Subject: Fan tray for our seven-slot switch

We build a modular network switch with seven line cards, and need a fan tray that a technician can change while the switch runs. It stands on edge beside the cards, draws air across them and blows it out through the chassis side. We will need 10,000 a year.

It must carry off 2,400 W at 15 K rise with one fan stopped, with inlet air from -5 to 45 °C. The supply is a regulated 55 V that never exceeds 60 V; draw no more than 400 W. Plastics next to motor windings must be UL 94 V-0.

A swap may take two minutes, without tools. Pushing the tray in should need under 100 N. The handle must bear a 200 N pull and carry the tray held level. Keep it below 4 kg. A 12 mm finger must not reach a turning blade. The front must show the tray's state and have a locating light with its own button.

The sizes below are for the tray lying flat, seen from the front, from its centreline and underside. The bay takes a section 306 mm wide and 38 mm high, but only 31 mm high beyond 144.5 mm to the right, as a key. The front face may lie up to 415 mm ahead of the rear adapter, and the handle 45 mm further. The mouth must be sealed against air and radio leakage; its roof is 39.7 mm up, from 350 to 385 mm ahead of the adapter.

The adapter's flat face has M3 nuts at ±146 mm, 21.5 mm up; holes for 5 mm guide pins at -54 and 100 mm, 12 mm up; and a 2 x 6 pole connector, 3 mm pitch, 5 A a pole, at -102 mm, 13 mm up, which may lie 0.8 mm off its place. Poles 1 to 4 are supply, 5 a 55 V enable line, 6 to 8 alert, data and clock, 9 to 12 return.

# The design

**How much air, and from how many fans**

I start with the air. 2,400 W at 15 K needs 2,400 / (1,005 x 15) = 0.159 kg/s. The tray sits after the cards, so at a 45 °C inlet it handles air at 60 °C and about 1.06 kg/m³: 150 l/s, with one fan stopped.

The bay sets the choice of fan. Six 120 mm fans would just fit, in two columns of three, but a failure then takes a sixth of the fans and leaves a large dead patch beside the cards. Three columns of 92 mm fans leave only 28 mm of the 304 mm inside width for wiring and screws, and four rows of them are 368 mm long; with 53 mm for the front and the rear electronics that passes the 415 mm limit. Twelve 80 mm fans, three by four, leave 64 mm of width and end 24.5 mm short of the rear wall. Each of the remaining eleven must then give about 14 l/s. I estimate 47 l/s free and 550 Pa shut off for a 26 W motor at 11,000 rpm.

I don't share the spare width evenly. The gap between the left and middle columns is 7.5 mm, that between middle and right 22 mm. The wide one takes a 14 mm bundle with the leads of eight fans and the lamp cable; the left column's sixteen wires run along the left wall. Small bridges lanced from the floor hold the ties.

Each fan is a frame and an impeller in V-0 glass-filled PBT round a bought motor. At 120,000 of each a year both are injection moulded. The frame's waist needs side slides. The impeller's nine blades don't overlap seen along the axis, so two mould halves suffice. Tip clearance is (76.2 - 74.8) / 2 = 0.7 mm at the tightest. Fourteen vanes on the outlet side carry the motor and leave gaps of about 10.5 mm at most.

**In and out of a live switch**

The nuts are at the back and the technician is at the front, so two long 4 mm rods run beside the fans. The obvious way is to let each knob clamp against the faceplate. At 0.9 Nm, the most I allow from a driver, an M3 screw pulls 0.9 / (0.2 x 0.003) = 1,500 N, and all of that would pass through the faceplate's small screws and the thin side walls. I put a shoulder near the tip of the rod instead. It clamps a sleeve, a bracket and the rear wall straight against the adapter, and stops while the head is still 1 mm from its bush, so the faceplate carries none of it.

The shoulder is a narrow ring, 5.0 mm², and bears with 300 MPa. The sleeve is therefore hardened boron steel, and its flange spreads the load to about 60 MPa on the bracket. The rods are turned from tempered 42CrMo4 bar.

A spring in each bracket pushes an undone screw 5 mm forward until an E-clip stops it. The knob then stands proud and shows that it is free. The rate is about 0.37 N/mm, so the force runs from 3 N to 5 N. The tip of a free screw rests 0.5 mm inside the rear wall; if it stood out, it would meet the nut and hold the tray off the adapter. A light push on the knob starts the thread.

The guide pins stand 14 mm out of the rear wall and the connector's shroud 8 mm, so the pins enter first. The connector floats 1 mm every way round its two standoffs, under large washers. Its contacts are 7 mm long for return, 6 for supply, 5 for signals and 4 for enable. The enable line makes last and breaks first, so the supply contacts part without load if the board switches off in the 2 mm between. The control board stands upright along the rear wall and is to switch the 55 V; each fan has its own 1 A fuse there, about twice the 26 / 55 = 0.47 A that it draws, so that a shorted motor leaves the others running.

**A tray carried by one end**

The pan is one folded sheet of 1 mm galvanised steel: floor, two side walls and rear wall. It is punched on a turret and folded on a brake, because a die for a blank some 0.4 m square with twelve openings is a lot of tool for 10,000 a year. The openings are eight-sided. A 76 mm square would swallow the fans' screw holes, which lie 35.75 mm from each centre line.

Held level by the handle, the tray weighs 34 N about 190 mm behind the faceplate: 6.5 Nm. That goes through the faceplate, so it is 2 mm steel, flanged top and bottom, with an ear at each end; eight M3 screws hold it in the pan. Faceplate and brackets come off progressive dies. The handle is die-cast aluminium with a soft grip moulded on, and leaves 27 mm for the fingers.

The seal is a D-shaped strip of conductive fabric over foam, 2.5 mm high, on the faceplate's top flange. The mouth leaves it 1.7 mm, a squeeze of 32%. At 0.25 N/mm over 295 mm it presses with 74 N at most; a stiffer strip would use up the insertion force. A small board behind the faceplate carries the locating light's switch, and is to carry its blue lamp and the status lamps.

Motors, wire guards, connectors, fuses, clips, standoffs and small screws are bought. Bushes, guide pins, sleeves and screw heads are cold headed, and the knobs are moulded onto the heads.

**Order of assembly**

Standoffs, guide pins and brackets go into the pan. The faceplate gets its studs, bushes, handle and lamp board, and is screwed in. Each spring goes into its bracket on its sleeve, the rod is passed through from the front, and the clip is pushed on. Connector and control board follow, while the floor is still clear. The fans are balanced as finished units, then dropped in, their leads plugged as they go, and screwed from below. Each then gets its wire guard, with four screws from above. The leads are tied, and the seal goes on last.

**Checking against the brief**

- Volume, 10,000 a year: the processes suit it.
- Bay section: met, 306 x 38 mm, stepping to 31 mm on the right.
- Depth: met, 377.5 mm of 415 to the front face; the grip stands 37.3 mm of 45 further.
- Adapter: met for the places of nuts, pins and poles, and the 1 mm float covers 0.8 mm. But on edge the loose connector hangs 1 mm low and can start 1 + 0.8 = 1.8 mm off, while its funnel is 1.2 mm wide: it needs a wider funnel or centring springs.
- Mouth sealed: missed. The strip closes only the top edge, as far as 143 mm to the right; the step beyond it, the sides and the underside have no seal, and their leakage is to be tested. Conductive seals must close these edges too; to size them I need the bay's gaps there from you, and their friction counts toward the 100 N. The model below doesn't have these seals, and I can't release it without them. Paint would also insulate the top strip, so its flange must be masked.
- Change while the switch runs, and inlet air from -5 to 45 °C: to be tested.
- Mass: met by calculation, 3.5 kg, which leaves 0.5 kg for the missing seals.
- Power: met, 12 x 26 W plus electronics, 330 W of 400, or 6 A; that is 1.5 A on each supply pole.
- Cooling with one fan stopped: to be tested. The fan figures are estimates, I don't have the cards' resistance and need it from you, and a stopped fan has no flap: air can return through about 30 cm². If too much does, the outlets need flaps.
- Insertion under 100 N: to be tested with all seals on. With friction of 0.5 the top seal takes 37 N; the contacts, the tray's weight and the seal's thrust on the opposite wall add to that. The same strip along the other 306 + 2 x 38 + 10 = 392 mm would take 392 x 0.25 x 0.5 = 49 N more and leave only 14 N, so the seals there must be softer.
- 200 N pull: to be tested on the whole front; the handle's bar sees about 110 MPa.
- Carried level: to be tested. I estimate 104 MPa in the faceplate, and the rear will droop about 2 mm.
- No tools: met if the screws are tightened by hand; one tightened to 0.9 Nm with a driver will need a driver again. Two minutes: to be tested; each screw needs about nine turns.
- 12 mm finger: met. On the outlet side the vanes stop it. An open inlet would let it reach the blades for the few seconds that the rotors take to stop, and waiting is no safeguard, so each inlet has a wire guard. Its rings leave 8 - 1.6 = 6.4 mm between them and 10 - 1.6 = 8.4 mm in the middle. With its screw heads it takes 3.6 mm of the 38 - 1 - 32 = 5 mm left above the fans; it costs some air, so the cooling test must be run with it on.
- V-0 next to the windings: met by frame and impeller, not shown for the motor's own insulators, bonded magnet and leads; its order must call for V-0 there too.
- State and locating light: missed as yet. Light pipe, button and switch are in place, but the lamps' circuit, and the firmware that decides what they show, are still to be worked out; the model has neither.

Other weak spots: the clamped length is short and stretches only about 0.01 mm, so thread friction has to hold the setting under vibration; if a shake test loosens it, the thread needs a locking patch. The board has no over-voltage cut-off and relies on your 60 V limit. The boards' circuits and the controller's firmware are still to be designed.

design.py (build123d, millimetres) builds the pieces and their assembly, and ends with product, the parts list, where each made piece names the folder of its shop programs. Its other words: bodies: what moves as one, the first standing still; joins: how the copies of a body hold; joints: a tree, each at 0 in the pose drawn; stops: copies that meet at the end of a range; followers: pushed along until they touch; springs: their two ends; cables: drawn only; order: each copy with the way it comes from, and how far; show: about six seconds of the product at work; slack: loose by nature, but captive; part_of: the larger machine; in_place: wound, tied or threaded where it sits; yearly: how many are made in a year; spec: the ratings, loads, sizes and flows of such a product; tools: tool points with their payload. Part 1 of 2:

FILE: design.py
"""Hot-swap fan tray of a modular network switch: twelve fans in a folded pan."""
import math

from build123d import *


# Pan; its side walls and flanges slide in the switch's bay, to the maker's own sizes
WIDTH, HEIGHT, FRONT, REAR = 306, 38, -27.5, 350
PAN_T, PAN_R = 1, 1
LOW_WALL, HEM, HEM_R, HEM_START = 31, 4.5, 0.8, -14
FLANGE, FLANGE_START = 6, -6.5
NOTCH_X = 144.5  # faceplate and rear wall step down here to the low wall: the key against the wrong way up
OPENING, OPENING_CORNER = 76, 15
TAB_W, TAB_L, TAB_Z, TAB_X = 7.5, 8, 32, [66 * i for i in range(-1, 3)]

# Faceplate
FACE_T, FACE_R, FACE_DEPTH, FACE_FLOOR = 2, 1, 15.5, 148.5  # thick enough to carry the tray level by its handle
EAR_LOW, EAR_TOPS, EAR_L, EAR_PLAY, EAR_RELIEF = 10, {-1: 34, 1: LOW_WALL}, 13, 0.1, 2  # left and right ear, inside the pan's walls
FLOOR_SCREWS = [(x, -18) for x in (-110, -66, 66, 110)]
EAR_SCREW_Y, EAR_SCREW_LOW, EAR_SCREW_TOP = -19, 4.5, 7.2  # two screws in each ear, so far from its edges
MARK_X, MARK_Z, MARK_L, MARK_W = [-100 + 43 * i for i in range(6)], 33.5, 2.5, 1
GASKET_L, GASKET_W, GASKET_H, GASKET_EDGE, GASKET_Y = 295, 12, 2.5, 0.5, -18.5  # D section; the bay's mouth is to squeeze its crown by 0.8
BEACON_X, STATUS_X, LAMP_Z, BEACON_D, STATUS_D, BEACON_PLAY = -36.5, -26, 24, 5, 3, 0.3

# Fans; fan 80: holes 71.5 apart
COLUMNS, TURNS, ROWS, ROW_PITCH = (-92.5, -5, 97), (0, 90, 0), 4, 81.5
FAN, FAN_H, FAN_HOLES, FAN_HOLE, FAN_FLANGE = 80, 32, 71.5, 4.3, 4
BORE, FLARE_D, FLARE_H, DUCT_D = 76.2, 89, 6, 79.6
RIB_X, RIB_W = 24, 1.4
VANES, VANE_Y, VANE_W, VANE_H, SEAT_D, SEAT_FLAT = 14, -16, 2, 3, 10, 4  # no finger of 12 passes between the vanes
LEAD_W, CHANNEL_W, CHANNEL_H, PLUG_WINDOW = 7.6, 5.2, 2.6, 11  # one wide vane has a channel for the leads on its outlet side
HOOK_X, HOOK_L, HOOK_W, HOOK_T = (-22, -30), 3, 3.6, 1.5  # two hooks, from either wall of the channel, pinch the leads by 0.1
HUB_D, HUB_LOW, HUB_TOP, HUB_WALL, HUB_EYE, TIP_D, BLADES = 44, 7, 31, 2, 19.5, 74.8, 9
BLADE_ROWS = [(19, -17, 17, 9, 25, 1.9), (38, -13, 21, 11.5, 26.5, 1.5)]  # radius, angle and height of trailing and leading edge, thickness
BLADE_CAMBER, BLADE_PHASE = 1.8, 4
POCKETS, POCKET_R, POCKET_D, POCKET_H, INDEX_W = 12, 12.8, 1.6, 1.1, 0.5
VOLTS, FAN_VOLTS, FAN_WATTS = 55, 54, 26
CUP_D, PEG_R, PEG_D, PRESS_H, PUTTY_W, PUTTY_H = 40, 16.2, 2.5, 2.5, 0.6, 3
GUARD_RINGS, GUARD_WIRE, GUARD_ARM, GUARD_ARM_Z = [5 + 8 * i for i in range(5)], 1.6, 2, 1.2  # radii of the inlet guard's rings; no finger of 12 passes between them
GUARD_EYE, GUARD_EYE_T, GUARD_HEAD, GUARD_HEAD_H = 9, 1.6, 7, 2

# Handle
HANDLE_SPAN, HANDLE_OUT, HANDLE_Z, SPLAY, HANDLE_BEND = 126, 37, 10.5, 23, 14
BAR_W, BAR_H, GRIP_L, GRIP_PROUD, GRIP_WALL = 9.5, 15, 74, 0.3, 1.8
HANDLE_SCREW_X, HANDLE_TAP, HANDLE_DRILL = 56, 8, 9.5

# Thumb screws; M3 into the rear adapter of the switch, at 0.9 Nm at most
ROD_X, ROD_Z, ROD_D, ROD_CHAMFER, KNOB_GAP = 146, 21.5, 4, 0.5, 6
SCREW_D, SCREW_PITCH, SCREW_THREAD, SCREW_HOLE, STROKE = 3, 0.5, 6.5, 3.5, 5  # the shoulder seats 1 before the head meets the bush
SLEEVE_D, SLEEVE_L, SLEEVE_BORE, SLEEVE_FLANGE, SLEEVE_T = 4.6, 6, 3.1, 7, 1.2
UNDERCUT_D, UNDERCUT_W = 2.6, 0.6  # lets the whole shoulder bear on the sleeve
KNOB_D, KNOB_L, FLUTES, HEAD_D, HEAD_PROUD = 11, 9.2, 12, 7.2, 0.3
RECESS, RECESS_W, RECESS_H = 4.6, 1.2, 2.2  # a cross recess without its taper
HEAD_SEAT = 6  # the rod's knurled end is pressed this far into the head
BUSH_D, BUSH_H, BUSH_NECK, BUSH_L, ROD_HOLE = 10, 2, 6, 3, 4.4
BRACKET_L, BRACKET_H, BRACKET_Z, BRACKET_EYE, BRACKET_T, BRACKET_R = 24, 19, 16.5, 11, 1.2, 1
BRACKET_SCREWS, BRACKET_EYE_R = 7, 2
CLIP_T, GROOVE_D, GROOVE_W = 0.6, 3.2, 0.65  # DIN 6799 3.2
SPRING_D, SPRING_WIRE, SPRING_COILS, SPRING_FREE = 5.8, 0.5, 10, 28

# Rear face; pins and connector enter the adapter, to the maker's own sizes
PIN_X, PIN_Z, PIN_D, PIN_L, PIN_COLLAR, PIN_COLLAR_H = (-54, 100), 12, 5, 14, 8, 1.2
PIN_NECK, RIVET_D, RIVET_H = 4.1, 5.6, 0.9
DIMPLE_D, DIMPLE_H = 9, 1.5  # the collars lie sunk in dimples, so that the rear wall itself meets the adapter
PORT_X, PORT_Z, PORT_W, PORT_H, PORT_SCREWS, PORT_PITCH = -102, 13, 22, 10, 34, 3
PORT_FLOAT, PORT_FLANGE, WASHER_D, WASHER_T = 1, 4.7, 9, 0.8  # the flange floats round two standoffs, under washers ISO 7093 M3
PORT_PINS = [6] * 4 + [4] + [5] * 3 + [7] * 4  # lengths: supply, the pin that switches the tray on, signals, return

# Boards
PCB_T, PCB_HOLE, STANDOFF, STANDOFF_D, STUD_TAP = 1.6, 3.2, 6, 4.2, 4.5
BOARD_X, BOARD_Z, NOTCH_W, NOTCH_Z = (-74, 140.5), (3.5, 34), 10, 31
BOARD_HOLES = [(-68, 10), (-38, 25), (10, 10), (39, 25), (78, 8), (116.5, 25)]
FAN_PLUG_X, PLUG_Z, POWER_PLUG_X, LAMP_PLUG_X = [47 + 5.6 * i for i in range(12)], 24.5, -16, 130
FAN_PLUG, LAMP_PLUG, POWER_PLUG = (4, 2, 4.5, 8), (6, 2.5, 5.8, 9.8), (12, 2.5, 5.8, 9.8)  # poles, pitch, width, height
FUSE, FUSE_Z = (3.1, 7.4, 2.6), 15  # one under each fan's plug
LAMP_BOARD, LAMP_BOARD_AT, LAMP_HOLES, LAMP_PLUG_AT = (42, 21), (-31, 20), [(-47, LAMP_Z), (-15, LAMP_Z)], (-31, 14)
SWITCH_H, CLICK, LASH = 1.9, 0.3, 0.2  # the lash takes up the scatter behind the faceplate
BEACON_FLANGE, BEACON_STEM, SWITCH_Z, BLUE_Z = 7, 4.2, LAMP_Z - 1.3, LAMP_Z + 1.3  # switch and blue lamp both lie under the stem

# Harness
WIRE, LOOM_WIRES, LOOM_X, TIE_D, TIE_PITCH = 1.2, 38, 45, 14, 42
TIE_Y = [38 + TIE_PITCH * i for i in range(7)]
SIDE_WIRES, SIDE_X, SIDE_TIE_D, SIDE_TIE_Y = 16, -139, 8, [50 + ROW_PITCH * j for j in range(ROWS)]  # the left column's leads
BRIDGE_L, BRIDGE_W, BRIDGE_H = 12.5, 4, 2.2  # lanced from the floor; the ties pass under them

# Screws and press fits
SINK, M3_HOLE, M4_HOLE, FAN_SCREW_D, FAN_SCREW_HOLE, COLLAR_H, TIGHT = 0.7, 3.2, 4.5, 4.8, 5, 1.1, 0.1

SIDE = WIDTH / 2
INSIDE = SIDE - PAN_T
EAR_X = INSIDE - EAR_PLAY
FACE_BACK = FRONT + FACE_T
PAN_FRONT = FACE_BACK + 0.3  # the screws alone place the faceplate
WALL = REAR - PAN_T
BOARD_Y = REAR - STANDOFF
LAMP_BOARD_Y = FACE_BACK + STANDOFF
BRACKET_Y = WALL - BRACKET_L / 2
KNOB_Y = FRONT - BUSH_H - KNOB_GAP
SLEEVE_Y = WALL - BRACKET_T
CLIP_Y = WALL - BRACKET_L + BRACKET_T
ROD_L, SHOULDER_Z, GROOVE_Z = REAR - 0.5 - KNOB_Y, SLEEVE_Y - SLEEVE_L - STROKE - KNOB_Y, CLIP_Y - KNOB_Y
HEAD_TOP = -KNOB_L - 2 * HEAD_PROUD
SPRING_L = SLEEVE_Y - SLEEVE_T - CLIP_Y - CLIP_T
TIE_Z, SIDE_TIE_Z = (BRIDGE_H + math.sqrt(d ** 2 - BRIDGE_W ** 2) / 2 for d in (TIE_D, SIDE_TIE_D))
BRIDGES = [(LOOM_X, y) for y in TIE_Y] + [(SIDE_X, y) for y in SIDE_TIE_Y]
FANS = [(x, FAN / 2 + ROW_PITCH * j, turn) for j in range(ROWS) for x, turn in zip(COLUMNS, TURNS)]
FAN_SCREWS = [(x + i * FAN_HOLES / 2, y + j * FAN_HOLES / 2) for x, y, _ in FANS for i in (-1, 1) for j in (-1, 1)]
EAR_SCREWS = [(s, EAR_SCREW_Y, z) for s, top in EAR_TOPS.items() for z in (EAR_LOW + EAR_SCREW_LOW, top - EAR_SCREW_TOP)]
SIDE_SCREWS = EAR_SCREWS + [(s, BRACKET_Y + k * BRACKET_SCREWS / 2, BRACKET_Z) for s in (-1, 1) for k in (-1, 1)]
PORT_HOLES = [(PORT_X + s * PORT_SCREWS / 2, PORT_Z) for s in (-1, 1)]
PORT_POLES = [(PORT_PITCH * (k // 2 - 2.5), PORT_PITCH * (k % 2 - 0.5)) for k in range(len(PORT_PINS))]
PORT_WINDOW = (PORT_W + 3 * PORT_FLOAT, PORT_H + 3 * PORT_FLOAT)
LAMP_WINDOWS = [(BEACON_X, BEACON_D + BEACON_PLAY), (STATUS_X, STATUS_D)]
HOOKS = [(x, VANE_Y + s * (CHANNEL_W - HOOK_W) / 2) for x, s in zip(HOOK_X, (1, -1))]
BASE = (Align.CENTER, Align.CENTER, Align.MIN)
LOW = (Align.MIN, Align.MIN)
UP, DOWN, LEFT, RIGHT, AHEAD, BEHIND = (0, 0, 1), (0, 0, -1), (-1, 0, 0), (1, 0, 0), (0, -1, 0), (0, 1, 0)


def folded(points, t, r):
    """Section of a sheet t thick, bent at the inside radius r; the points lie on its middle line."""
    with BuildSketch() as section:
        with BuildLine():
            FilletPolyline(*points, radius=r + t / 2)
        trace(line_width=t)
    return section.sketch.clean()


def turned(*points):
    """A solid of revolution about z from its (radius, z) outline."""
    with BuildPart() as solid:
        with BuildSketch(Plane.XZ):
            Polygon(*points, align=None)
        revolve(axis=Axis.Z)
    return solid.part


def facing(x, y, z, way):
    """A place whose z axis points along way."""
    return Plane((x, y, z), x_dir=(0, 1, 0) if way[0] else (1, 0, 0), z_dir=way).location


def sunk_hole(d):
    """Countersunk hole in the pan, from its outer face inward."""
    return turned((0, 0), (d / 2 + SINK, 0), (d / 2, -SINK), (d / 2, -PAN_T), (0, -PAN_T))


def collars(places, t):
    """Extruded collars, tapped M3, on the inner face of a sheet."""
    with Locations(*places):
        add(turned((0, 0), (1.5 + t / 2, 0), (1.5 + t / 2, COLLAR_H), (0, COLLAR_H)))
        add(turned((0, -t), (1.5, -t), (1.5, COLLAR_H), (0, COLLAR_H)), mode=Mode.SUBTRACT)


def cross(span, width):
    a, b = span / 2, width / 2
    return [(a, b), (b, b), (b, a), (-b, a), (-b, b), (-a, b), (-a, -b), (-b, -b), (-b, -a), (b, -a), (b, -b), (a, -b)]


def octagon():
    a, b = OPENING / 2, OPENING / 2 - OPENING_CORNER
    return [(a, b), (b, a), (-b, a), (-a, b), (-a, -b), (-b, -a), (b, -a), (a, -b)]


FLOOR_PLACES = [facing(x, y, 0, (0, 0, -1)) for x, y in FLOOR_SCREWS]
SIDE_PLACES = [facing(s * SIDE, y, z, (s, 0, 0)) for s, y, z in SIDE_SCREWS]
FAN_SCREW_PLACES = [facing(x, y, 0, (0, 0, -1)) for x, y in FAN_SCREWS]


def make_pan():
    m, bend, hem = PAN_T / 2, PAN_R + PAN_T, HEM_R + PAN_T
    with BuildPart() as pan:
        with BuildSketch(Plane.XZ.offset(bend - REAR)):
            add(folded([(FLANGE - SIDE, HEIGHT - m), (m - SIDE, HEIGHT - m), (m - SIDE, m), (SIDE - m, m), (SIDE - m, LOW_WALL - hem)], PAN_T, PAN_R))
            with BuildLine():
                turn = CenterArc((SIDE - hem, LOW_WALL - hem), hem - m, 0, 180)
                Line(turn @ 1, turn @ 1 - (0, HEM - hem))
            trace(line_width=PAN_T)
        extrude(amount=REAR - bend - PAN_FRONT)
        with BuildSketch(Plane.YZ):  # flange and hem stop short of the faceplate
            with Locations((FRONT, HEIGHT - 2 * bend)):
                Rectangle(FLANGE_START - FRONT, HEIGHT, align=LOW)
        extrude(amount=-SIDE, mode=Mode.SUBTRACT)
        with BuildSketch(Plane.YZ):
            with Locations((FRONT, LOW_WALL - hem - PAN_T)):
                Rectangle(HEM_START - FRONT, HEIGHT, align=LOW)
        extrude(amount=SIDE, mode=Mode.SUBTRACT)
        with Locations((INSIDE - hem, (FRONT + HEM_START) / 2, LOW_WALL - HEM)):
            Box(2 * hem, HEM_START - FRONT, HEM, mode=Mode.SUBTRACT)
        with BuildSketch(Plane.YZ):  # rear wall
            add(folded([(REAR - 2 * bend, m), (REAR - m, m), (REAR - m, HEIGHT)], PAN_T, PAN_R))
        extrude(amount=SIDE - bend, both=True)
        with BuildSketch(Plane.XZ.offset(-REAR)):
            with Locations((NOTCH_X, LOW_WALL)):
                Rectangle(HEIGHT, HEIGHT, align=LOW)
            with Locations((-ROD_X, ROD_Z), (ROD_X, ROD_Z)):
                Circle(M4_HOLE / 2)
            with Locations(*[(x, PIN_Z) for x in PIN_X]):
                Circle(DIMPLE_D / 2 + DIMPLE_H)
            with Locations(*BOARD_HOLES, *PORT_HOLES):
                Circle(STANDOFF_D / 2)
            with Locations((PORT_X, PORT_Z)):
                Rectangle(*PORT_WINDOW)
            with Locations(*[(x, TAB_Z - TAB_L / 2) for x in TAB_X]):
                Rectangle(TAB_W, TAB_L)
        extrude(amount=PAN_T, mode=Mode.SUBTRACT)
        with Locations(*[facing(x, REAR, PIN_Z, AHEAD) for x in PIN_X]):
            dimple = [(DIMPLE_D / 2 + DIMPLE_H, 0), (DIMPLE_D / 2, DIMPLE_H), (PIN_NECK / 2, DIMPLE_H)]
            add(turned(*dimple, *[(r, z + PAN_T) for r, z in dimple[::-1]]))
        with Locations(*[(x, REAR - m - TAB_L / 2, TAB_Z) for x in TAB_X]):  # lanced tabs that key the board
            Box(TAB_W, TAB_L, PAN_T)
        with BuildSketch():
            with Locations(*[(x, y) for x, y, _ in FANS]):
                Polygon(*octagon(), align=None)
            with Locations(*BRIDGES):
                Rectangle(BRIDGE_W, BRIDGE_L)
        extrude(amount=PAN_T, mode=Mode.SUBTRACT)
        with BuildSketch(*[facing(x, y, 0, RIGHT) for x, y in BRIDGES]):
            ramp = [(-BRIDGE_L / 2, 0), (BRIDGE_H - BRIDGE_L / 2, BRIDGE_H), (BRIDGE_L / 2 - BRIDGE_H, BRIDGE_H), (BRIDGE_L / 2, 0)]
            Polygon(*ramp, *[(y, z + PAN_T) for y, z in ramp[::-1]], align=None)
        extrude(amount=BRIDGE_W / 2, both=True)
        with Locations(*FAN_SCREW_PLACES):
            add(sunk_hole(FAN_SCREW_HOLE), mode=Mode.SUBTRACT)
        with Locations(*FLOOR_PLACES, *SIDE_PLACES):
            add(sunk_hole(M3_HOLE), mode=Mode.SUBTRACT)
    return pan.part


def make_faceplate():
    m, bend, back = FACE_T / 2, FACE_R + FACE_T, FRONT + FACE_DEPTH
    with BuildPart() as plate:
        with BuildSketch(Plane.XZ.offset(-FACE_BACK)):
            with Locations((bend - EAR_X, PAN_T + bend)):
                Rectangle(2 * (EAR_X - bend), HEIGHT - PAN_T - 2 * bend, align=LOW)
            with Locations((-EAR_X, PAN_T + bend + 0.5)):  # lugs under the ears
                Rectangle(2 * EAR_X, EAR_LOW - EAR_RELIEF - PAN_T - bend - 0.5, align=LOW)
            with Locations((NOTCH_X, LOW_WALL)):
                Rectangle(HEIGHT, HEIGHT, align=LOW, mode=Mode.SUBTRACT)
        extrude(amount=FACE_T)
        with BuildSketch(Plane.YZ.offset(-SIDE)):  # top flange
            add(folded([(FRONT + m, HEIGHT - 2 * bend), (FRONT + m, HEIGHT - m), (back, HEIGHT - m)], FACE_T, FACE_R))
            split(bisect_by=Plane.XZ.offset(bend - HEIGHT), keep=Keep.BOTTOM)
        extrude(amount=SIDE + NOTCH_X)
        with BuildSketch(Plane.YZ):  # bottom flange
            add(folded([(FRONT + m, PAN_T + 2 * bend), (FRONT + m, PAN_T + m), (back, PAN_T + m)], FACE_T, FACE_R))
        extrude(amount=FACE_FLOOR, both=True)
        for s, top in EAR_TOPS.items():
            with BuildSketch(Plane.XY.offset(EAR_LOW)):
                add(folded([(s * (EAR_X - 2 * bend), FRONT + m), (s * (EAR_X - m), FRONT + m), (s * (EAR_X - m), FRONT + EAR_L)], FACE_T, FACE_R))
            extrude(amount=top - EAR_LOW)
        with BuildSketch(Plane.XZ.offset(-FACE_BACK)):
            with Locations((-ROD_X, ROD_Z), (ROD_X, ROD_Z)):
                Circle(BUSH_NECK / 2)
            with Locations((-HANDLE_SCREW_X, HANDLE_Z), (HANDLE_SCREW_X, HANDLE_Z)):
                Circle(M4_HOLE / 2)
            for x, d in LAMP_WINDOWS:
                with Locations((x, LAMP_Z)):
                    Circle(d / 2)
        extrude(amount=FACE_T, mode=Mode.SUBTRACT)
        collars([facing(x, y, PAN_T + FACE_T, UP) for x, y in FLOOR_SCREWS] + [facing(s * (EAR_X - FACE_T), y, z, (-s, 0, 0)) for s, y, z in EAR_SCREWS], FACE_T)
        with Locations(*[(x, FRONT, MARK_Z) for x in MARK_X]):
            Box(MARK_L, 0.4, MARK_W, mode=Mode.SUBTRACT)
    return plate.part


def make_gasket():
    a = GASKET_W / 2
    with BuildPart() as gasket:
        with BuildSketch(Plane.YZ):
            with BuildLine():
                Polyline((-a, GASKET_EDGE), (-a, 0), (a, 0), (a, GASKET_EDGE))
                ThreePointArc((a, GASKET_EDGE), (0, GASKET_H), (-a, GASKET_EDGE))
            make_face()
        extrude(amount=GASKET_L)
    return gasket.part


def bar_section(grow):
    """D section of the handle, drafted from its middle; x runs inward from the outer face."""
    outer, inner, half = -grow, BAR_W + grow, BAR_H / 2 + grow
    with BuildSketch() as section:
        Polygon((outer, 0), (outer + 0.3, -half), (inner - 0.3, 1.5 - half), (inner, 0), (inner - 0.3, half - 1.5), (outer + 0.3, half), align=None)
        corners = [v for v in section.vertices().sort_by(Axis.X) if abs(v.Y) > 1]
        fillet(corners[:2], max(1.5 + grow, 0.8))
        fillet([v for v in section.vertices().sort_by(Axis.X) if abs(v.Y) > 1][-2:], 5.5 + grow)
    return section.sketch


def bar(grow):
    with BuildPart() as piece:
        with BuildSketch(Plane.YZ.offset(-GRIP_L / 2)):
            with Locations((-HANDLE_OUT, 0)):
                add(bar_section(grow))
        extrude(amount=GRIP_L)
    return piece.part


def handle_body():
    """The handle as swept, solid; its feet lie on y = 0."""
    slope, past = math.tan(math.radians(SPLAY)), 2
    with BuildPart() as handle:
        with BuildLine() as path:
            FilletPolyline((0, -HANDLE_OUT), (HANDLE_SPAN / 2 - HANDLE_OUT * slope, -HANDLE_OUT), (HANDLE_SPAN / 2 + past * slope, past), radius=HANDLE_BEND)
        with BuildSketch(Plane.YZ):
            with Locations((-HANDLE_OUT, 0)):
                add(bar_section(0))
        sweep(path=path.line)
        split(bisect_by=Plane.XZ)
        split(bisect_by=Plane.YZ.offset(GRIP_L / 2))
        mirror(about=Plane.YZ)
        add(bar(GRIP_PROUD - GRIP_WALL))
    return handle.part


def leg_pockets():  # they core the legs out from below
    with BuildPart() as pockets:
        with BuildSketch(Plane.XY.offset(-BAR_H / 2)):
            with Locations(Pos(HANDLE_SPAN / 2, 0) * Rot(0, 0, 90 - SPLAY) * Pos(-24, BAR_W / 2 - 0.4)):
                SlotOverall(16, 4.6)
        extrude(amount=BAR_H - 3.5, taper=4)
        fillet(pockets.edges().group_by(Axis.Z)[-1], 1)
        mirror(about=Plane.YZ)
    return pockets.part


FEET = [facing(s * HANDLE_SCREW_X, 0, 0, AHEAD) for s in (-1, 1)]


def make_handle():
    with BuildPart() as handle:
        add(handle_body())
        add(leg_pockets(), mode=Mode.SUBTRACT)
        with Locations(*FEET):
            add(turned((0, 0), (2, 0), (2, HANDLE_TAP), (1.65, HANDLE_TAP), (1.65, HANDLE_DRILL), (0, HANDLE_DRILL + 1)), mode=Mode.SUBTRACT)
    return handle.part


def make_grip():
    with BuildPart() as grip:
        add(bar(GRIP_PROUD))
        add(bar(GRIP_PROUD - GRIP_WALL), mode=Mode.SUBTRACT)
    return grip.part

def make_thumb_screw():
    """z = 0 is the back of the head; the shoulder clamps sleeve, bracket and rear wall to the adapter."""
    r, tip, c, groove, neck = ROD_D / 2, SCREW_D / 2, ROD_CHAMFER, GROOVE_D / 2, UNDERCUT_D / 2
    return turned((0, -HEAD_SEAT), (r - c, -HEAD_SEAT), (r, c - HEAD_SEAT), (r, GROOVE_Z), (groove, GROOVE_Z), (groove, GROOVE_Z + GROOVE_W),
                  (r, GROOVE_Z + GROOVE_W), (r, SHOULDER_Z), (neck, SHOULDER_Z), (neck, SHOULDER_Z + UNDERCUT_W), (tip, SHOULDER_Z + UNDERCUT_W),
                  (tip, ROD_L - c), (tip - c, ROD_L), (0, ROD_L))


def head_outline():
    r, bore = HEAD_D / 2, (ROD_D - TIGHT) / 2
    return [(0, HEAD_TOP), (r - 0.3, HEAD_TOP), (r, HEAD_TOP + 0.3), (r, -0.2), (r - 0.2, 0), (bore, 0), (bore, -HEAD_SEAT), (0, -HEAD_SEAT)]


def make_screw_head():
    with BuildPart() as head:
        add(turned(*head_outline()))
        with BuildSketch(Plane.XY.offset(HEAD_TOP)):
            Polygon(*cross(RECESS, RECESS_W), align=None)
        extrude(amount=RECESS_H, mode=Mode.SUBTRACT)
    return head.part

def make_knob():
    """Ribbed sleeve, moulded on the knurl of the screw's head."""
    front = HEAD_TOP + HEAD_PROUD
    with BuildPart() as knob:
        with Locations((0, 0, front)):
            Cone(KNOB_D / 2 - 0.3, KNOB_D / 2, KNOB_L, align=BASE)
        fillet(knob.edges().filter_by(GeomType.CIRCLE).sort_by(Axis.Z)[0], 1.2)
        with PolarLocations(KNOB_D / 2 + 0.45, FLUTES, 180 / FLUTES):
            add(turned((0, 0), (0.9, 0), (1.25, HEAD_TOP), (0, HEAD_TOP)), mode=Mode.SUBTRACT)
        Cylinder(HEAD_D / 2, -2 * HEAD_TOP, mode=Mode.SUBTRACT)
    return knob.part


def bush_outline():
    neck = (BUSH_NECK + TIGHT) / 2
    return [(ROD_HOLE / 2, -BUSH_H), (BUSH_D / 2 - 0.5, -BUSH_H), (BUSH_D / 2, 0.5 - BUSH_H), (BUSH_D / 2, 0), (neck, 0), (neck, BUSH_L - 0.3), (neck - 0.3, BUSH_L), (ROD_HOLE / 2, BUSH_L)]


def make_bush():
    return turned(*bush_outline())


def pin_outline():
    """From the root of its neck to its point; the collar stands on the floor of its dimple."""
    r, collar, top, tip = PIN_D / 2, PIN_COLLAR / 2, PAN_T + PIN_COLLAR_H, PAN_T + DIMPLE_H + PIN_L
    return [(collar, PAN_T), (collar, top - 0.3), (collar - 0.3, top), (r, top), (r, tip - 4), (r - 1.1, tip), (0, tip)]


def make_guide_pin():  # as riveted into the rear wall
    return turned((0, -RIVET_H), (RIVET_D / 2 - 0.6, -RIVET_H), (RIVET_D / 2, -0.3), (RIVET_D / 2, 0), (PIN_NECK / 2, 0), (PIN_NECK / 2, PAN_T), *pin_outline())


def make_bracket():
    """U that carries the thumb screw; its back lies on x = 0. A second pair of holes lets it serve both sides."""
    m, y = BRACKET_T / 2, (BRACKET_L - BRACKET_T) / 2
    with BuildPart() as bracket:
        with BuildSketch():
            add(folded([(BRACKET_EYE, -y), (m, -y), (m, y), (BRACKET_EYE, y)], BRACKET_T, BRACKET_R))
        extrude(amount=BRACKET_H / 2, both=True)
        fillet(bracket.edges().filter_by(Axis.Y).group_by(Axis.X)[-1], BRACKET_EYE_R)
        for way, d in ((AHEAD, ROD_HOLE), (BEHIND, SCREW_HOLE)):
            with Locations(*[facing(INSIDE - ROD_X, 0, s * (ROD_Z - BRACKET_Z), way) for s in (-1, 1)]):
                Cylinder(d / 2, BRACKET_L, align=BASE, mode=Mode.SUBTRACT)
        collars([facing(BRACKET_T, s * BRACKET_SCREWS / 2, 0, RIGHT) for s in (-1, 1)], BRACKET_T)
    return bracket.part


def sleeve_outline():
    bore, r, flange = SLEEVE_BORE / 2, SLEEVE_D / 2, SLEEVE_FLANGE / 2
    return [(bore, 0), (flange - 0.2, 0), (flange, 0.2), (flange, SLEEVE_T), (r, SLEEVE_T), (r, SLEEVE_L - 0.2), (r - 0.2, SLEEVE_L), (bore, SLEEVE_L)]


def make_thrust_sleeve():
    """Hardened; it takes the screw's shoulder, spreads its load on the bracket, lengthens the stretched shank and centres the spring."""
    return turned(*sleeve_outline())


def make_washer():
    return turned((M3_HOLE / 2, 0), (WASHER_D / 2, 0), (WASHER_D / 2, WASHER_T), (M3_HOLE / 2, WASHER_T))


def make_spring():
    r = SPRING_D / 2
    return turned((r - SPRING_WIRE, 0), (r, 0), (r, SPRING_L), (r - SPRING_WIRE, SPRING_L))


def waist():
    """The room between a fan's flanges; it widens toward front and back for draft, and two ribs cross it on each of these sides."""
    y, low, high = FAN / 2 + 5, FAN_FLANGE, FAN_H - FAN_FLANGE
    with BuildPart() as room:
        with BuildSketch(Plane.YZ):
            Polygon((-y, low - 0.5), (0, low), (y, low - 0.5), (y, high + 0.5), (0, high), (-y, high + 0.5), align=None)
        extrude(amount=y, both=True)
        with BuildSketch():
            with GridLocations(2 * RIB_X, 0, 2, 1):
                Trapezoid(RIB_W + 1, FAN / 2 - 0.5, 89.3, align=(Align.CENTER, Align.MIN))
            mirror(about=Plane.XZ)
        extrude(amount=FAN_H, mode=Mode.SUBTRACT)
    return room.part


def duct():
    """The outside of a fan's duct and bell mouth."""
    r, knee = DUCT_D / 2, FAN_H - FLARE_H - 1
    return turned((0, 0), (r, 0), (r, knee), (r + FLARE_H, knee + FLARE_H), (0, knee + FLARE_H))


def over_hooks():  # the windows in the channel's roof through which the hooks are moulded
    with BuildPart() as windows:
        with BuildSketch(Plane.XY.offset(HOOK_T)):
            with Locations(*HOOKS):
                Rectangle(HOOK_L, HOOK_W)
        extrude(amount=FAN_FLANGE - HOOK_T)
    return windows.part


def lead_way():
    """The motor's plug drops through a window in the seat; its leads are laid in the channel from below, and rise outside the duct."""
    with BuildPart() as way:
        with BuildSketch():
            with Locations((0, VANE_Y)):
                Rectangle(FAN, CHANNEL_W, align=(Align.MAX, Align.CENTER))
            with Locations(*HOOKS):
                Rectangle(HOOK_L, HOOK_W, mode=Mode.SUBTRACT)
        extrude(amount=CHANNEL_H)
        with BuildSketch():
            with Locations((0, VANE_Y)):
                Rectangle(FAN, CHANNEL_W, align=(Align.MAX, Align.CENTER))
            Circle(DUCT_D / 2, mode=Mode.SUBTRACT)
            with Locations((0, VANE_Y)):
                Rectangle(PLUG_WINDOW, CHANNEL_W)
        extrude(amount=FAN_FLANGE)
        add(over_hooks())
    return way.part


def make_fan_frame():
    r, top = BORE / 2, FAN_H - FAN_FLANGE
    with BuildPart() as mouth:
        add(turned((0, 0), (r + 1, 0), (r, FAN_FLANGE), (r + 0.2, FAN_H - FLARE_H), (FLARE_D / 2, FAN_H), (0, FAN_H)))
        with BuildSketch(Plane.XY.offset(FAN_H)):
            Rectangle(FAN - 2.2, FAN - 2.2)
        extrude(amount=-FAN_H, taper=0.6, mode=Mode.INTERSECT)
    with BuildPart() as frame:
        for z, way in ((FAN_FLANGE, -1), (top, 1)):
            with BuildSketch(Plane.XY.offset(z)):
                RectangleRounded(FAN, FAN, 4)
            extrude(amount=way * FAN_FLANGE, taper=1)
        with BuildSketch(Plane.XY.offset(FAN_FLANGE)):
            RectangleRounded(FAN, FAN, 4)
        extrude(amount=top - FAN_FLANGE)
        add(waist() - duct(), mode=Mode.SUBTRACT)
        add(mouth.part, mode=Mode.SUBTRACT)
        for width, height, count in ((VANE_W, VANE_H, VANES), (LEAD_W, FAN_FLANGE, 1)):
            with BuildSketch(Plane.XY.offset(FAN_FLANGE)):
                with PolarLocations(0, count), Locations((0, VANE_Y)):
                    Rectangle(FAN / 2, width, align=(Align.MAX, Align.CENTER))
                Circle(r + 1.1, mode=Mode.INTERSECT)
                Circle(HUB_D / 2 - 1, mode=Mode.SUBTRACT)
            extrude(amount=-height)
        rim, boss = HUB_D / 2, SEAT_D / 2 + 2.5  # the motor's seat, cored from below
        add(turned((0, 0), (boss, 0), (boss + 0.2, 2), (rim - 2.2, 2), (rim - 2, 0), (rim - 0.1, 0), (rim, FAN_FLANGE), (0, FAN_FLANGE)))
        add(spigot(0), mode=Mode.SUBTRACT)
        add(lead_way(), mode=Mode.SUBTRACT)
        with GridLocations(FAN_HOLES, FAN_HOLES, 2, 2):
            Cylinder(FAN_HOLE / 2, FAN_H, align=BASE, mode=Mode.SUBTRACT)
        with BuildSketch(Plane.XY.offset(FAN_H)):  # pockets beside the screw holes
            with PolarLocations(0, 4):
                Polygon((24.5, 38.6), (32, 33), (32, 38.6), align=None)
            mirror(about=Plane.YZ)
        extrude(amount=-1.5, mode=Mode.SUBTRACT)
        with BuildSketch(Plane.XY.offset(FAN_H)):  # keyhole slot in the flange
            with Locations((2.4 - FAN / 2, -29)):
                Rectangle(1.4, 5)
                Rectangle(3, 1.4, align=(Align.MAX, Align.CENTER))
        extrude(amount=-FAN_FLANGE, taper=-1, mode=Mode.SUBTRACT)
    return frame.part


def spigot(play):  # the motor's bearing tube, with a flat against turning
    with BuildPart() as tube:
        Cylinder(SEAT_D / 2 - play, FAN_FLANGE, align=BASE)
        split(bisect_by=Plane.YZ.offset(SEAT_FLAT - play), keep=Keep.BOTTOM)
    return tube.part


def camber(row):
    """Trailing edge, middle and leading edge of a blade's section, as (y, z)."""
    r, trail, lead, low, high, _ = row
    a, b = r * math.tan(math.radians(trail)), r * math.tan(math.radians(lead))
    return Vector(a, low), Vector((a + b) / 2, (low + high) / 2 + BLADE_CAMBER), Vector(b, high)


def under_blade():
    """The room under a blade, where the hub's draft runs the other way."""
    with BuildPart() as room:
        for row in BLADE_ROWS:
            a, m, b = camber(row)
            with BuildSketch(Plane.YZ.offset(row[0])):
                with BuildLine():
                    ThreePointArc(a, m, b)
                    Polyline(b, b + (0.1, 0), (b.X + 0.9, HUB_LOW - 1), (a.X - 0.2, HUB_LOW - 1), a - (0.1, 0), a)
                make_face()
        loft(ruled=True)
    return room.part


def make_impeller():
    r, under, lean = HUB_D / 2, HUB_TOP - HUB_WALL, 0.45
    with BuildPart() as blade:
        for row in BLADE_ROWS:
            (a, m, b), half = camber(row), Vector(0, row[-1] / 2)
            with BuildSketch(Plane.YZ.offset(row[0])):
                with BuildLine():
                    ThreePointArc(a + half, m + half * 1.5, b + half)
                    Line(b + half, b - half)
                    ThreePointArc(b - half, m - half * 1.5, a - half)
                    Line(a - half, a + half)
                make_face()
        loft(ruled=True)
        Cylinder(TIP_D / 2, FAN_H, align=BASE, mode=Mode.INTERSECT)
    relief = under_blade() - turned((0, 0), (r - 1.4 * lean, 0), (r, HUB_TOP), (0, HUB_TOP))
    with BuildPart() as impeller:
        add(turned((0, HUB_LOW), (r + lean, HUB_LOW), (r, HUB_TOP), (0, HUB_TOP)))
        fillet(impeller.edges().filter_by(GeomType.CIRCLE).sort_by(Axis.Z)[-1], 3)
        with PolarLocations(0, BLADES):
            add(relief, mode=Mode.SUBTRACT)
            add(blade.part)
        # a land is pressed on the rotor cup and centres the hub; a groove round the cup's rim takes the balancing putty of the lower plane
        cup, land, groove = CUP_D / 2, (CUP_D - TIGHT) / 2, HUB_LOW + PUTTY_H
        add(turned((0, HUB_LOW), (cup + PUTTY_W + 0.1, HUB_LOW), (cup + PUTTY_W, groove), (cup + 0.3, groove + 0.3), (cup + 0.1, under - PRESS_H - 2),
                   (land, under - PRESS_H - 1), (land, under - 1), (land - 1, under), (HUB_EYE / 2 + 0.05, under), (HUB_EYE / 2, HUB_TOP), (0, HUB_TOP)), mode=Mode.SUBTRACT)
        with BuildSketch(Plane.XY.offset(HUB_TOP)):  # pockets for the putty of the upper plane
            with PolarLocations(POCKET_R, POCKETS):
                Circle(POCKET_D / 2)
        extrude(amount=-POCKET_H, mode=Mode.SUBTRACT)
        with Locations(Rot(0, 0, 180 + 180 / POCKETS) * Pos(HUB_EYE / 2 + 0.5, 0, HUB_TOP)):  # index line, from which the balancer counts its angles
            Box(r - 3 - HUB_EYE / 2, INDEX_W, INDEX_W, align=(Align.MIN, Align.CENTER, Align.CENTER), mode=Mode.SUBTRACT)
        with BuildSketch(Plane.XY.offset(under)):  # pegs that the rotor cup drives
            with PolarLocations(PEG_R, 3, 15):
                Circle(PEG_D / 2)
        extrude(amount=-1)
    return impeller.part


def make_motor_stator():  # windings, driver and ball bearings
    with BuildPart() as stator:
        add(spigot(0.1))
        add(turned((0, FAN_FLANGE), (CUP_D / 2, FAN_FLANGE), (CUP_D / 2, 6), (16, 6), (16, 23), (5, 23), (5, 26), (0, 26)))
        Cylinder(1.53, 26, align=BASE, mode=Mode.SUBTRACT)
    return stator.part


def make_motor_rotor():  # its top shows in the eye of the hub
    r, top = CUP_D / 2, HUB_TOP - HUB_WALL
    with BuildPart() as rotor:
        add(turned((0, 1), (1.5, 1), (1.5, 26.05), (4, 26.05), (4, top - 1.2), (16.5, top - 1.2), (16.5, HUB_LOW), (r, HUB_LOW), (r, top - 1.2), (r - 1.2, top),
                   (4.5, top), (4, top + 0.8), (2.5, top + 0.8), (2.5, top + 0.4), (1.5, top + 0.4), (1.5, top + 1), (0, top + 1)))
        with BuildSketch(Plane.XY.offset(top)):
            with PolarLocations(PEG_R, 3, 15):
                Circle(PEG_D / 2 + 0.1)
        extrude(amount=-1.1, mode=Mode.SUBTRACT)
    return rotor.part


def make_inlet_guard():
    """Wire guard over a fan's mouth: four arms with flat eyes on the fan's flange, and rings welded on the arms."""
    reach, bore, eye = FAN_HOLES / math.sqrt(2), FAN_SCREW_HOLE / 2, GUARD_EYE / 2
    start, end = GUARD_RINGS[0] - 1, reach - GUARD_HEAD / 2 - 0.3  # the arms end beside the screw heads
    with BuildPart() as guard:
        with PolarLocations(reach, 4, 45):
            add(turned((bore, 0), (eye, 0), (eye, GUARD_EYE_T), (bore, GUARD_EYE_T)))
        with Locations(*[Rot(0, 0, 45 + 90 * k) * Pos(start, 0, GUARD_ARM_Z) * Rot(0, 90, 0) for k in range(4)]):
            Cylinder(GUARD_ARM / 2, end - start, align=BASE)
        with BuildSketch(Plane.XZ):
            with Locations(*[(r, GUARD_ARM_Z + (GUARD_ARM + GUARD_WIRE) / 2 - 0.3) for r in GUARD_RINGS]):
                Circle(GUARD_WIRE / 2)
        revolve(axis=Axis.Z)
    return guard.part


def make_control_board():
    with BuildPart() as board:
        with BuildSketch() as outline:
            with Locations((BOARD_X[0], BOARD_Z[0])):
                Rectangle(BOARD_X[1] - BOARD_X[0], BOARD_Z[1] - BOARD_Z[0], align=LOW)
            with Locations(*[(x, NOTCH_Z + NOTCH_W / 2) for x in TAB_X]):
                RectangleRounded(NOTCH_W, NOTCH_W, 1, mode=Mode.SUBTRACT)
            with Locations(*BOARD_HOLES):
                Circle(PCB_HOLE / 2, mode=Mode.SUBTRACT)
        extrude(amount=PCB_T)
    return board.part


def make_lamp_board():
    with BuildPart() as board:
        with BuildSketch():
            with Locations(LAMP_BOARD_AT):
                Rectangle(*LAMP_BOARD)
            with Locations(*LAMP_HOLES):
                Circle(PCB_HOLE / 2, mode=Mode.SUBTRACT)
        extrude(amount=PCB_T)
    return board.part


def make_beacon_button():
    """A light guide: its stem stands on the switch, straight over the blue lamp, and its flange lies behind the faceplate."""
    r, rim, stem, back, out = BEACON_D / 2, BEACON_FLANGE / 2, BEACON_STEM / 2, STANDOFF - SWITCH_H, FACE_T + 0.4
    return turned((0, -back), (stem - 0.1, -back), (stem, -1 - LASH), (rim, -1 - LASH), (rim, -LASH), (r, -LASH), (r - 0.05, out - 0.3), (r - 0.35, out), (0, out))


def make_light_pipe():
    """Pressed into the faceplate from behind; its skirt goes round the status lamps."""
    r, foot, out = (STATUS_D + TIGHT) / 2, LASH - STANDOFF, FACE_T + 0.4
    return turned((0, -2), (2.3, -2), (2.5, foot), (3.9, foot), (3.7, 0), (r, 0), (r, FACE_T), (r - 0.2, out), (0, out))


def make_switch_body():
    with BuildPart() as body:
        Box(4.2, 2.8, 1.4, align=BASE)
        with GridLocations(4.2, 1.6, 2, 2):
            Box(0.4, 0.6, 0.3, align=BASE)
        with Locations((0, 0, 1 - CLICK)):
            Cylinder(0.9, 2, align=BASE, mode=Mode.SUBTRACT)
    return body.part


def make_switch_button():
    return turned((0, 1), (0.8, 1), (0.8, SWITCH_H), (0, SWITCH_H))


def make_plug(poles, pitch, width, height):  # a soldered header and its mated plug as one
    with BuildPart() as plug:
        Box((poles + 1) * pitch, width, height - 2, align=BASE)
        Box(poles * pitch + 1, width - 1.2, height, align=BASE)
    return plug.part


def make_fuse():
    with BuildPart() as fuse:
        Box(*FUSE, align=BASE)
    return fuse.part


def make_rear_connector():
    """Its flange lies inside the rear wall; the shroud has a funnel, and the return's pins stand foremost."""
    with BuildPart() as port:
        with Locations((0, 0, -PORT_FLANGE)):
            Box(PORT_SCREWS + 11, PORT_H + 4, PORT_FLANGE, align=BASE)
        with Locations((0, 0, -10)):
            Box(PORT_W, PORT_H, 19, align=BASE)
        with Locations((0, 0, 1)):
            Box(PORT_W - 4, PORT_H - 3.5, 8, align=BASE, mode=Mode.SUBTRACT)
        chamfer(port.faces().sort_by(Axis.Z)[-1].inner_wires()[0].edges(), 1.2)
        for (x, y), length in zip(PORT_POLES, PORT_PINS):
            with Locations((x, y, 1)):
                Box(0.7, 0.7, length, align=BASE)
        with GridLocations(PORT_SCREWS, 0, 2, 1):
            Cylinder(STANDOFF_D / 2 + PORT_FLOAT, 10, mode=Mode.SUBTRACT)
    return port.part


def make_cable_tie(d):
    r = d / 2
    with BuildPart() as tie:
        add(turned((r, -1.25), (r + 1, -1.25), (r + 1, 1.25), (r, 1.25)))
        with Locations(Rot(0, 0, -65) * Pos(r + 2, 0)):
            Box(3.6, 5, 4.7)
    return tie.part


def make_sunk_screw(d, hole, length):
    """Countersunk screw with a small head for thin sheet."""
    head = hole / 2 + SINK
    with BuildPart() as screw:
        add(turned((0, 0), (head, 0), (d / 2, d / 2 - head), (d / 2, 0.4 - length), (d / 2 - 0.4, -length), (0, -length)))
        with BuildSketch():
            Polygon(*cross(0.55 * d + 0.8, 0.7), align=None)
        extrude(amount=-1.2, taper=12, mode=Mode.SUBTRACT)
    return screw.part


def make_pan_screw(d, length, head, high):  # ISO 7045
    with BuildPart() as screw:
        Cylinder(head / 2, high, align=BASE)
        fillet(screw.edges().sort_by(Axis.Z)[-1], high / 2)
        add(turned((0, 0), (d / 2, 0), (d / 2, 0.4 - length), (d / 2 - 0.4, -length), (0, -length)))
        with BuildSketch(Plane.XY.offset(high)):
            Polygon(*cross(d, 0.8), align=None)
        extrude(amount=-0.6 * high, mode=Mode.SUBTRACT)
    return screw.part


def make_standoff():  # self-clinching, without its flush head
    return turned((1.5, 0), (STANDOFF_D / 2, 0), (STANDOFF_D / 2, STANDOFF), (1.5, STANDOFF))


def make_weld_standoff():
    return turned((0, 0), (3.25, 0), (3.25, 0.8), (2.5, 0.8), (2.5, STANDOFF), (1.5, STANDOFF), (1.5, STANDOFF - STUD_TAP), (0, STANDOFF - STUD_TAP))


def make_e_clip():
    with BuildPart() as clip:
        with BuildSketch():
            Circle(3.5)
            Circle(GROOVE_D / 2, mode=Mode.SUBTRACT)
            Polygon((0, 1.2), (0, -1.2), (4, -1.7), (4, 1.7), align=None, mode=Mode.SUBTRACT)
        extrude(amount=CLIP_T)
    return clip.part


FAN_PLACES = [Pos(x, y, PAN_T) * Rot(0, 0, turn) for x, y, turn in FANS]
ROTOR_PLACES = [Pos(x, y, PAN_T) * Rot(0, 0, BLADE_PHASE) for x, y, _ in FANS]
PORT_PLACE = facing(PORT_X, WALL, PORT_Z, BEHIND)
BOARD_FACE = BOARD_Y - PCB_T


def on_rods(y):
    return [facing(s * ROD_X, y, ROD_Z, BEHIND) * Rot(0, 0, 90 - 90 * s) for s in (-1, 1)]


def in_tie(k, wires, d):
    """Wire k's place in a bundle that is tied at the diameter d."""
    slot = k * 13 % wires
    r, a = (d / 2 - WIRE) * math.sqrt((slot + 0.5) / wires), slot * 2.4
    return r * math.cos(a), r * math.sin(a)

def in_loom(k, start):
    """Wire k's way through the bundle from y = start on: gathered at the ties, and looser between them."""
    x, z = in_tie(k, LOOM_WIRES, TIE_D)
    places = [p for y in TIE_Y for p in ((LOOM_X + x, y, TIE_Z + 0.8 + 0.9 * z), (LOOM_X + 1.3 * x, y + TIE_PITCH / 2, TIE_Z + 5 + 1.4 * z))]
    return [p for p in places if p[1] > start]


def fan_wire(n, pole):
    """From the motor's underside through the channel and up outside the duct, then down the left wall or through the bundle to the fan's plug."""
    (x, y, turn), side = FANS[n], (pole - 1.5) * WIRE
    column, row = n % 3, n // 3
    at = lambda u, w=(HOOK_T + CHANNEL_H) / 2: tuple((FAN_PLACES[n] * Pos(u, VANE_Y + side, w)).position)
    plug, z, gap = FAN_PLUG_X[4 * (2 - column) + row], PLUG_Z + (pole - 1.5) * FAN_PLUG[1], BOARD_FACE - FAN_PLUG[3] - 5
    path = [at(0, FAN_FLANGE), at(-4), at(-8), at(-32), at(-37), at(-39, FAN_FLANGE + 2)]
    if column == 0:
        (u, v), low = in_tie(4 * row + pole, SIDE_WIRES, SIDE_TIE_D), 6 + WIRE * row
        lane, high = SIDE_X + u, SIDE_TIE_Z + 0.8 + 0.9 * v
        path += [(SIDE_X + 2.5 - side, y - 10 + side, 7), (lane, y, high), *[(lane, tie, high) for tie in SIDE_TIE_Y if tie > y], (SIDE_X + 3 + u / 2, 322, high),
                 (SIDE_X + 13, gap + side, low), (-60, gap + side, low), (plug - 18, gap + side, low), (plug - 3, gap, z - 4)]
    else:
        k = 8 * row + 4 * (column - 1) + pole
        path += [(x + 28, y - 38, 12 + side), (x + 42, y - 32, 14 + side)] if turn else [(x - 44, y - 11, 12 + side)]
        path += in_loom(k, y - (20 if turn else 4)) + [(min(plug, 52), gap - 2, z)]
        path += [(plug - 4, gap, z)] if plug > 60 else []
    return path + [(plug, BOARD_FACE - FAN_PLUG[3], z)]


def lamp_wire(pole):
    step, x = (pole - 2.5) * LAMP_PLUG[1], LAMP_PLUG_AT[0]
    z, gap = 11 + pole * WIRE, BOARD_FACE - LAMP_PLUG[3] - 4
    return [(x - step, LAMP_BOARD_Y + PCB_T + LAMP_PLUG[3], LAMP_PLUG_AT[1]), (x - step + 4, -4, z), (0, -4, z), (34, -4, z), (LOOM_X, 12, z + 6),
            *in_loom(32 + pole, 0), (54, gap, z + 3), (LAMP_PLUG_X + step - 8, gap, z + 3), (LAMP_PLUG_X + step, gap + 4, PLUG_Z)]

def power_wire(pole):
    """From a pole of the rear connector to the same pole of the power plug."""
    x, _, z = (PORT_PLACE * Pos(*PORT_POLES[pole])).position
    step, gap = (pole - 5.5) * POWER_PLUG[1], BOARD_FACE - POWER_PLUG[3] - 4
    return [(x, WALL - 10, z), (x + 3, WALL - 16, z), (-75, gap, 11 + pole), (POWER_PLUG_X + step - 8, gap, 11 + pole), (POWER_PLUG_X + step, gap + 4, PLUG_Z)]


def cable(path, d, finish):
    ways = [(Vector(path[min(i + 1, len(path) - 1)]) - Vector(path[max(i - 1, 0)])).normalized() for i in range(len(path))]
    return {"d": d, "finish": finish, "through": [["tray", [round(v, 2) for v in p], [round(v, 3) for v in w]] for p, w in zip(path, ways)]}


if __name__ == "__main__":
    frame, impeller, stator, rotor = make_fan_frame(), make_impeller(), make_motor_stator(), make_motor_rotor()
    guard, guard_screw, fuse = make_inlet_guard(), make_pan_screw(FAN_SCREW_D, 8, GUARD_HEAD, GUARD_HEAD_H), make_fuse()
    fan_screw, chassis_screw = make_sunk_screw(FAN_SCREW_D, FAN_SCREW_HOLE, 8), make_sunk_screw(3, M3_HOLE, 4)
    board_screw, handle_screw = make_pan_screw(3, 5, 5.6, 2.4), make_pan_screw(4, 8, 8, 3.1)
    rod, head, knob, bush, clip, spring = make_thumb_screw(), make_screw_head(), make_knob(), make_bush(), make_e_clip(), make_spring()
    bracket, sleeve, washer, pin = make_bracket(), make_thrust_sleeve(), make_washer(), make_guide_pin()
    standoff, weld_standoff, fan_plug, lamp_plug = make_standoff(), make_weld_standoff(), make_plug(*FAN_PLUG), make_plug(*LAMP_PLUG)
    tie, side_tie = make_cable_tie(TIE_D), make_cable_tie(SIDE_TIE_D)
    assembly = Compound(children=[
        Location() * make_pan(),  # Pan-1
        Location() * make_faceplate(),  # Faceplate-1
        Pos((NOTCH_X - SIDE - GASKET_L) / 2, GASKET_Y, HEIGHT) * make_gasket(),  # Gasket-1
        Pos(0, FRONT, HANDLE_Z) * make_handle(),  # Handle-1
        Pos(0, FRONT, HANDLE_Z) * make_grip(),  # Grip-1
        *[facing(s * HANDLE_SCREW_X, FACE_BACK, HANDLE_Z, BEHIND) * handle_screw for s in (-1, 1)],  # Handle screw
        *[place * rod for place in on_rods(KNOB_Y)],  # Thumb screw
        *[place * head for place in on_rods(KNOB_Y)],  # Screw head
        *[place * knob for place in on_rods(KNOB_Y)],  # Knob
        *[place * bush for place in on_rods(FRONT)],  # Bush
        *[place * clip for place in on_rods(CLIP_Y)],  # E-clip
        *[place * spring for place in on_rods(CLIP_Y + CLIP_T)],  # Spring
        *[facing(s * ROD_X, SLEEVE_Y, ROD_Z, AHEAD) * sleeve for s in (-1, 1)],  # Thrust sleeve
        *[Pos(s * INSIDE, BRACKET_Y, BRACKET_Z) * Rot(0, 90 + 90 * s, 0) * bracket for s in (-1, 1)],  # Screw bracket
        *[facing(x, WALL - DIMPLE_H, PIN_Z, BEHIND) * pin for x in PIN_X],  # Guide pin
        *[place * frame for place in FAN_PLACES],  # Fan frame
        *[place * stator for place in FAN_PLACES],  # Fan motor stator
        *[place * rotor for place in ROTOR_PLACES],  # Fan motor rotor
        *[place * impeller for place in ROTOR_PLACES],  # Impeller
        *[place * fan_screw for place in FAN_SCREW_PLACES],  # Fan screw
        *[Pos(x, y, PAN_T + FAN_H) * guard for x, y, _ in FANS],  # Inlet guard
        *[Pos(x, y, PAN_T + FAN_H + GUARD_EYE_T) * guard_screw for x, y in FAN_SCREWS],  # Guard screw
        *[place * chassis_screw for place in FLOOR_PLACES + SIDE_PLACES],  # Chassis screw
        *[facing(x, REAR, z, AHEAD) * standoff for x, z in BOARD_HOLES + PORT_HOLES],  # Standoff
        *[facing(x, FACE_BACK, z, BEHIND) * weld_standoff for x, z in LAMP_HOLES],  # Weld standoff
        facing(0, BOARD_Y, 0, AHEAD) * make_control_board(),  # Control board-1
        facing(0, LAMP_BOARD_Y + PCB_T, 0, AHEAD) * make_lamp_board(),  # Lamp board-1
        *[facing(x, BOARD_FACE, z, AHEAD) * board_screw for x, z in BOARD_HOLES],  # Board screw
        *[facing(x, LAMP_BOARD_Y + PCB_T, z, BEHIND) * board_screw for x, z in LAMP_HOLES],  # Board screw
        *[facing(x, BOARD_Y - WASHER_T, z, AHEAD) * board_screw for x, z in PORT_HOLES],  # Board screw
        *[facing(x, BOARD_Y, z, AHEAD) * washer for x, z in PORT_HOLES],  # Washer
        *[facing(x, BOARD_FACE, PLUG_Z, AHEAD) * Rot(0, 0, 90) * fan_plug for x in FAN_PLUG_X],  # Fan plug
        *[facing(x, BOARD_FACE, FUSE_Z, AHEAD) * fuse for x in FAN_PLUG_X],  # Fuse
        facing(LAMP_PLUG_X, BOARD_FACE, PLUG_Z, AHEAD) * lamp_plug,  # Lamp plug-1
        facing(LAMP_PLUG_AT[0], LAMP_BOARD_Y + PCB_T, LAMP_PLUG_AT[1], BEHIND) * lamp_plug,  # Lamp plug-2
        facing(POWER_PLUG_X, BOARD_FACE, PLUG_Z, AHEAD) * make_plug(*POWER_PLUG),  # Power plug-1
        PORT_PLACE * make_rear_connector(),  # Rear connector-1
        facing(BEACON_X, LAMP_BOARD_Y, SWITCH_Z, AHEAD) * make_switch_body(),  # Switch body-1
        facing(BEACON_X, LAMP_BOARD_Y, SWITCH_Z, AHEAD) * make_switch_button(),  # Switch button-1
        facing(BEACON_X, FACE_BACK, LAMP_Z, AHEAD) * make_beacon_button(),  # Beacon button-1
        facing(STATUS_X, FACE_BACK, LAMP_Z, AHEAD) * make_light_pipe(),  # Light pipe-1
        *[facing(LOOM_X, y, TIE_Z, BEHIND) * tie for y in TIE_Y],  # Cable tie
        *[facing(SIDE_X, y, SIDE_TIE_Z, BEHIND) * side_tie for y in SIDE_TIE_Y],  # Side tie
    ])


def copies(name, last, first=1):
    return [f"{name}-{k}" for k in range(first, last + 1)]


def made(folder, material, finish, **more):
    return {"folder": folder, "material": material, "finish": finish, **more}


def bought(name, material, finish, grams, **more):
    return {"bought": name, "material": material, "finish": finish, "grams": grams, **more}


def thread(male, d, pitch, start, end):
    return {"male": male, "d": d, "pitch": pitch, "from": start, "to": end}


def put(names, way, travel):
    return {"put": names if isinstance(names, list) else [names], "from": way, "travel": travel}


EACH_FAN, SCREW_SIDES = range(1, len(FANS) + 1), ((1, "left", -1), (2, "right", 1))
MOTOR = f"outer-rotor brushless fan motor with speed-regulating driver, for fan 80 x 32, {FAN_VOLTS} V {FAN_WATTS} W 100 CFM 550 Pa"  # runs on 36 to 60 V; the air figures are estimates for the whole fan
SWITCH = "tactile switch 4.2 x 2.8 x 1.9, surface mount, 4 N"
TIES = copies("Cable tie", len(TIE_Y)) + copies("Side tie", len(SIDE_TIE_Y))
WIRE_COLOURS = ("dark grey plastic", "black plastic", "white plastic", "grey plastic")

product = {
    "name": "Hot-swap fan tray, twelve fans",
    "yearly": 10000,
    "part_of": "modular network switch",
    "pieces": {
        "Pan": made("pan", "galvanised steel DX51D", "zinc steel"),
        "Faceplate": made("faceplate", "steel DC01", "#d9dadb paint"),
        "Gasket": made("gasket", "foam", "#e6e6e4 fabric"),  # conductive fabric over soft urethane foam, 0.25 N a mm at most when squeezed
        "Handle": made("handle", "aluminium A380", "#cfd0d2 paint", threads=[thread(False, 4, 0.7, (s * HANDLE_SCREW_X, 0, 0), (s * HANDLE_SCREW_X, -HANDLE_TAP, 0)) for s in (-1, 1)]),
        "Grip": made("grip", "TPE", "#dfe0e2 plastic"),
        "Thumb screw": made("thumb_screw", "alloy steel 42CrMo4", "zinc steel"),  # bar as sold, quenched and tempered
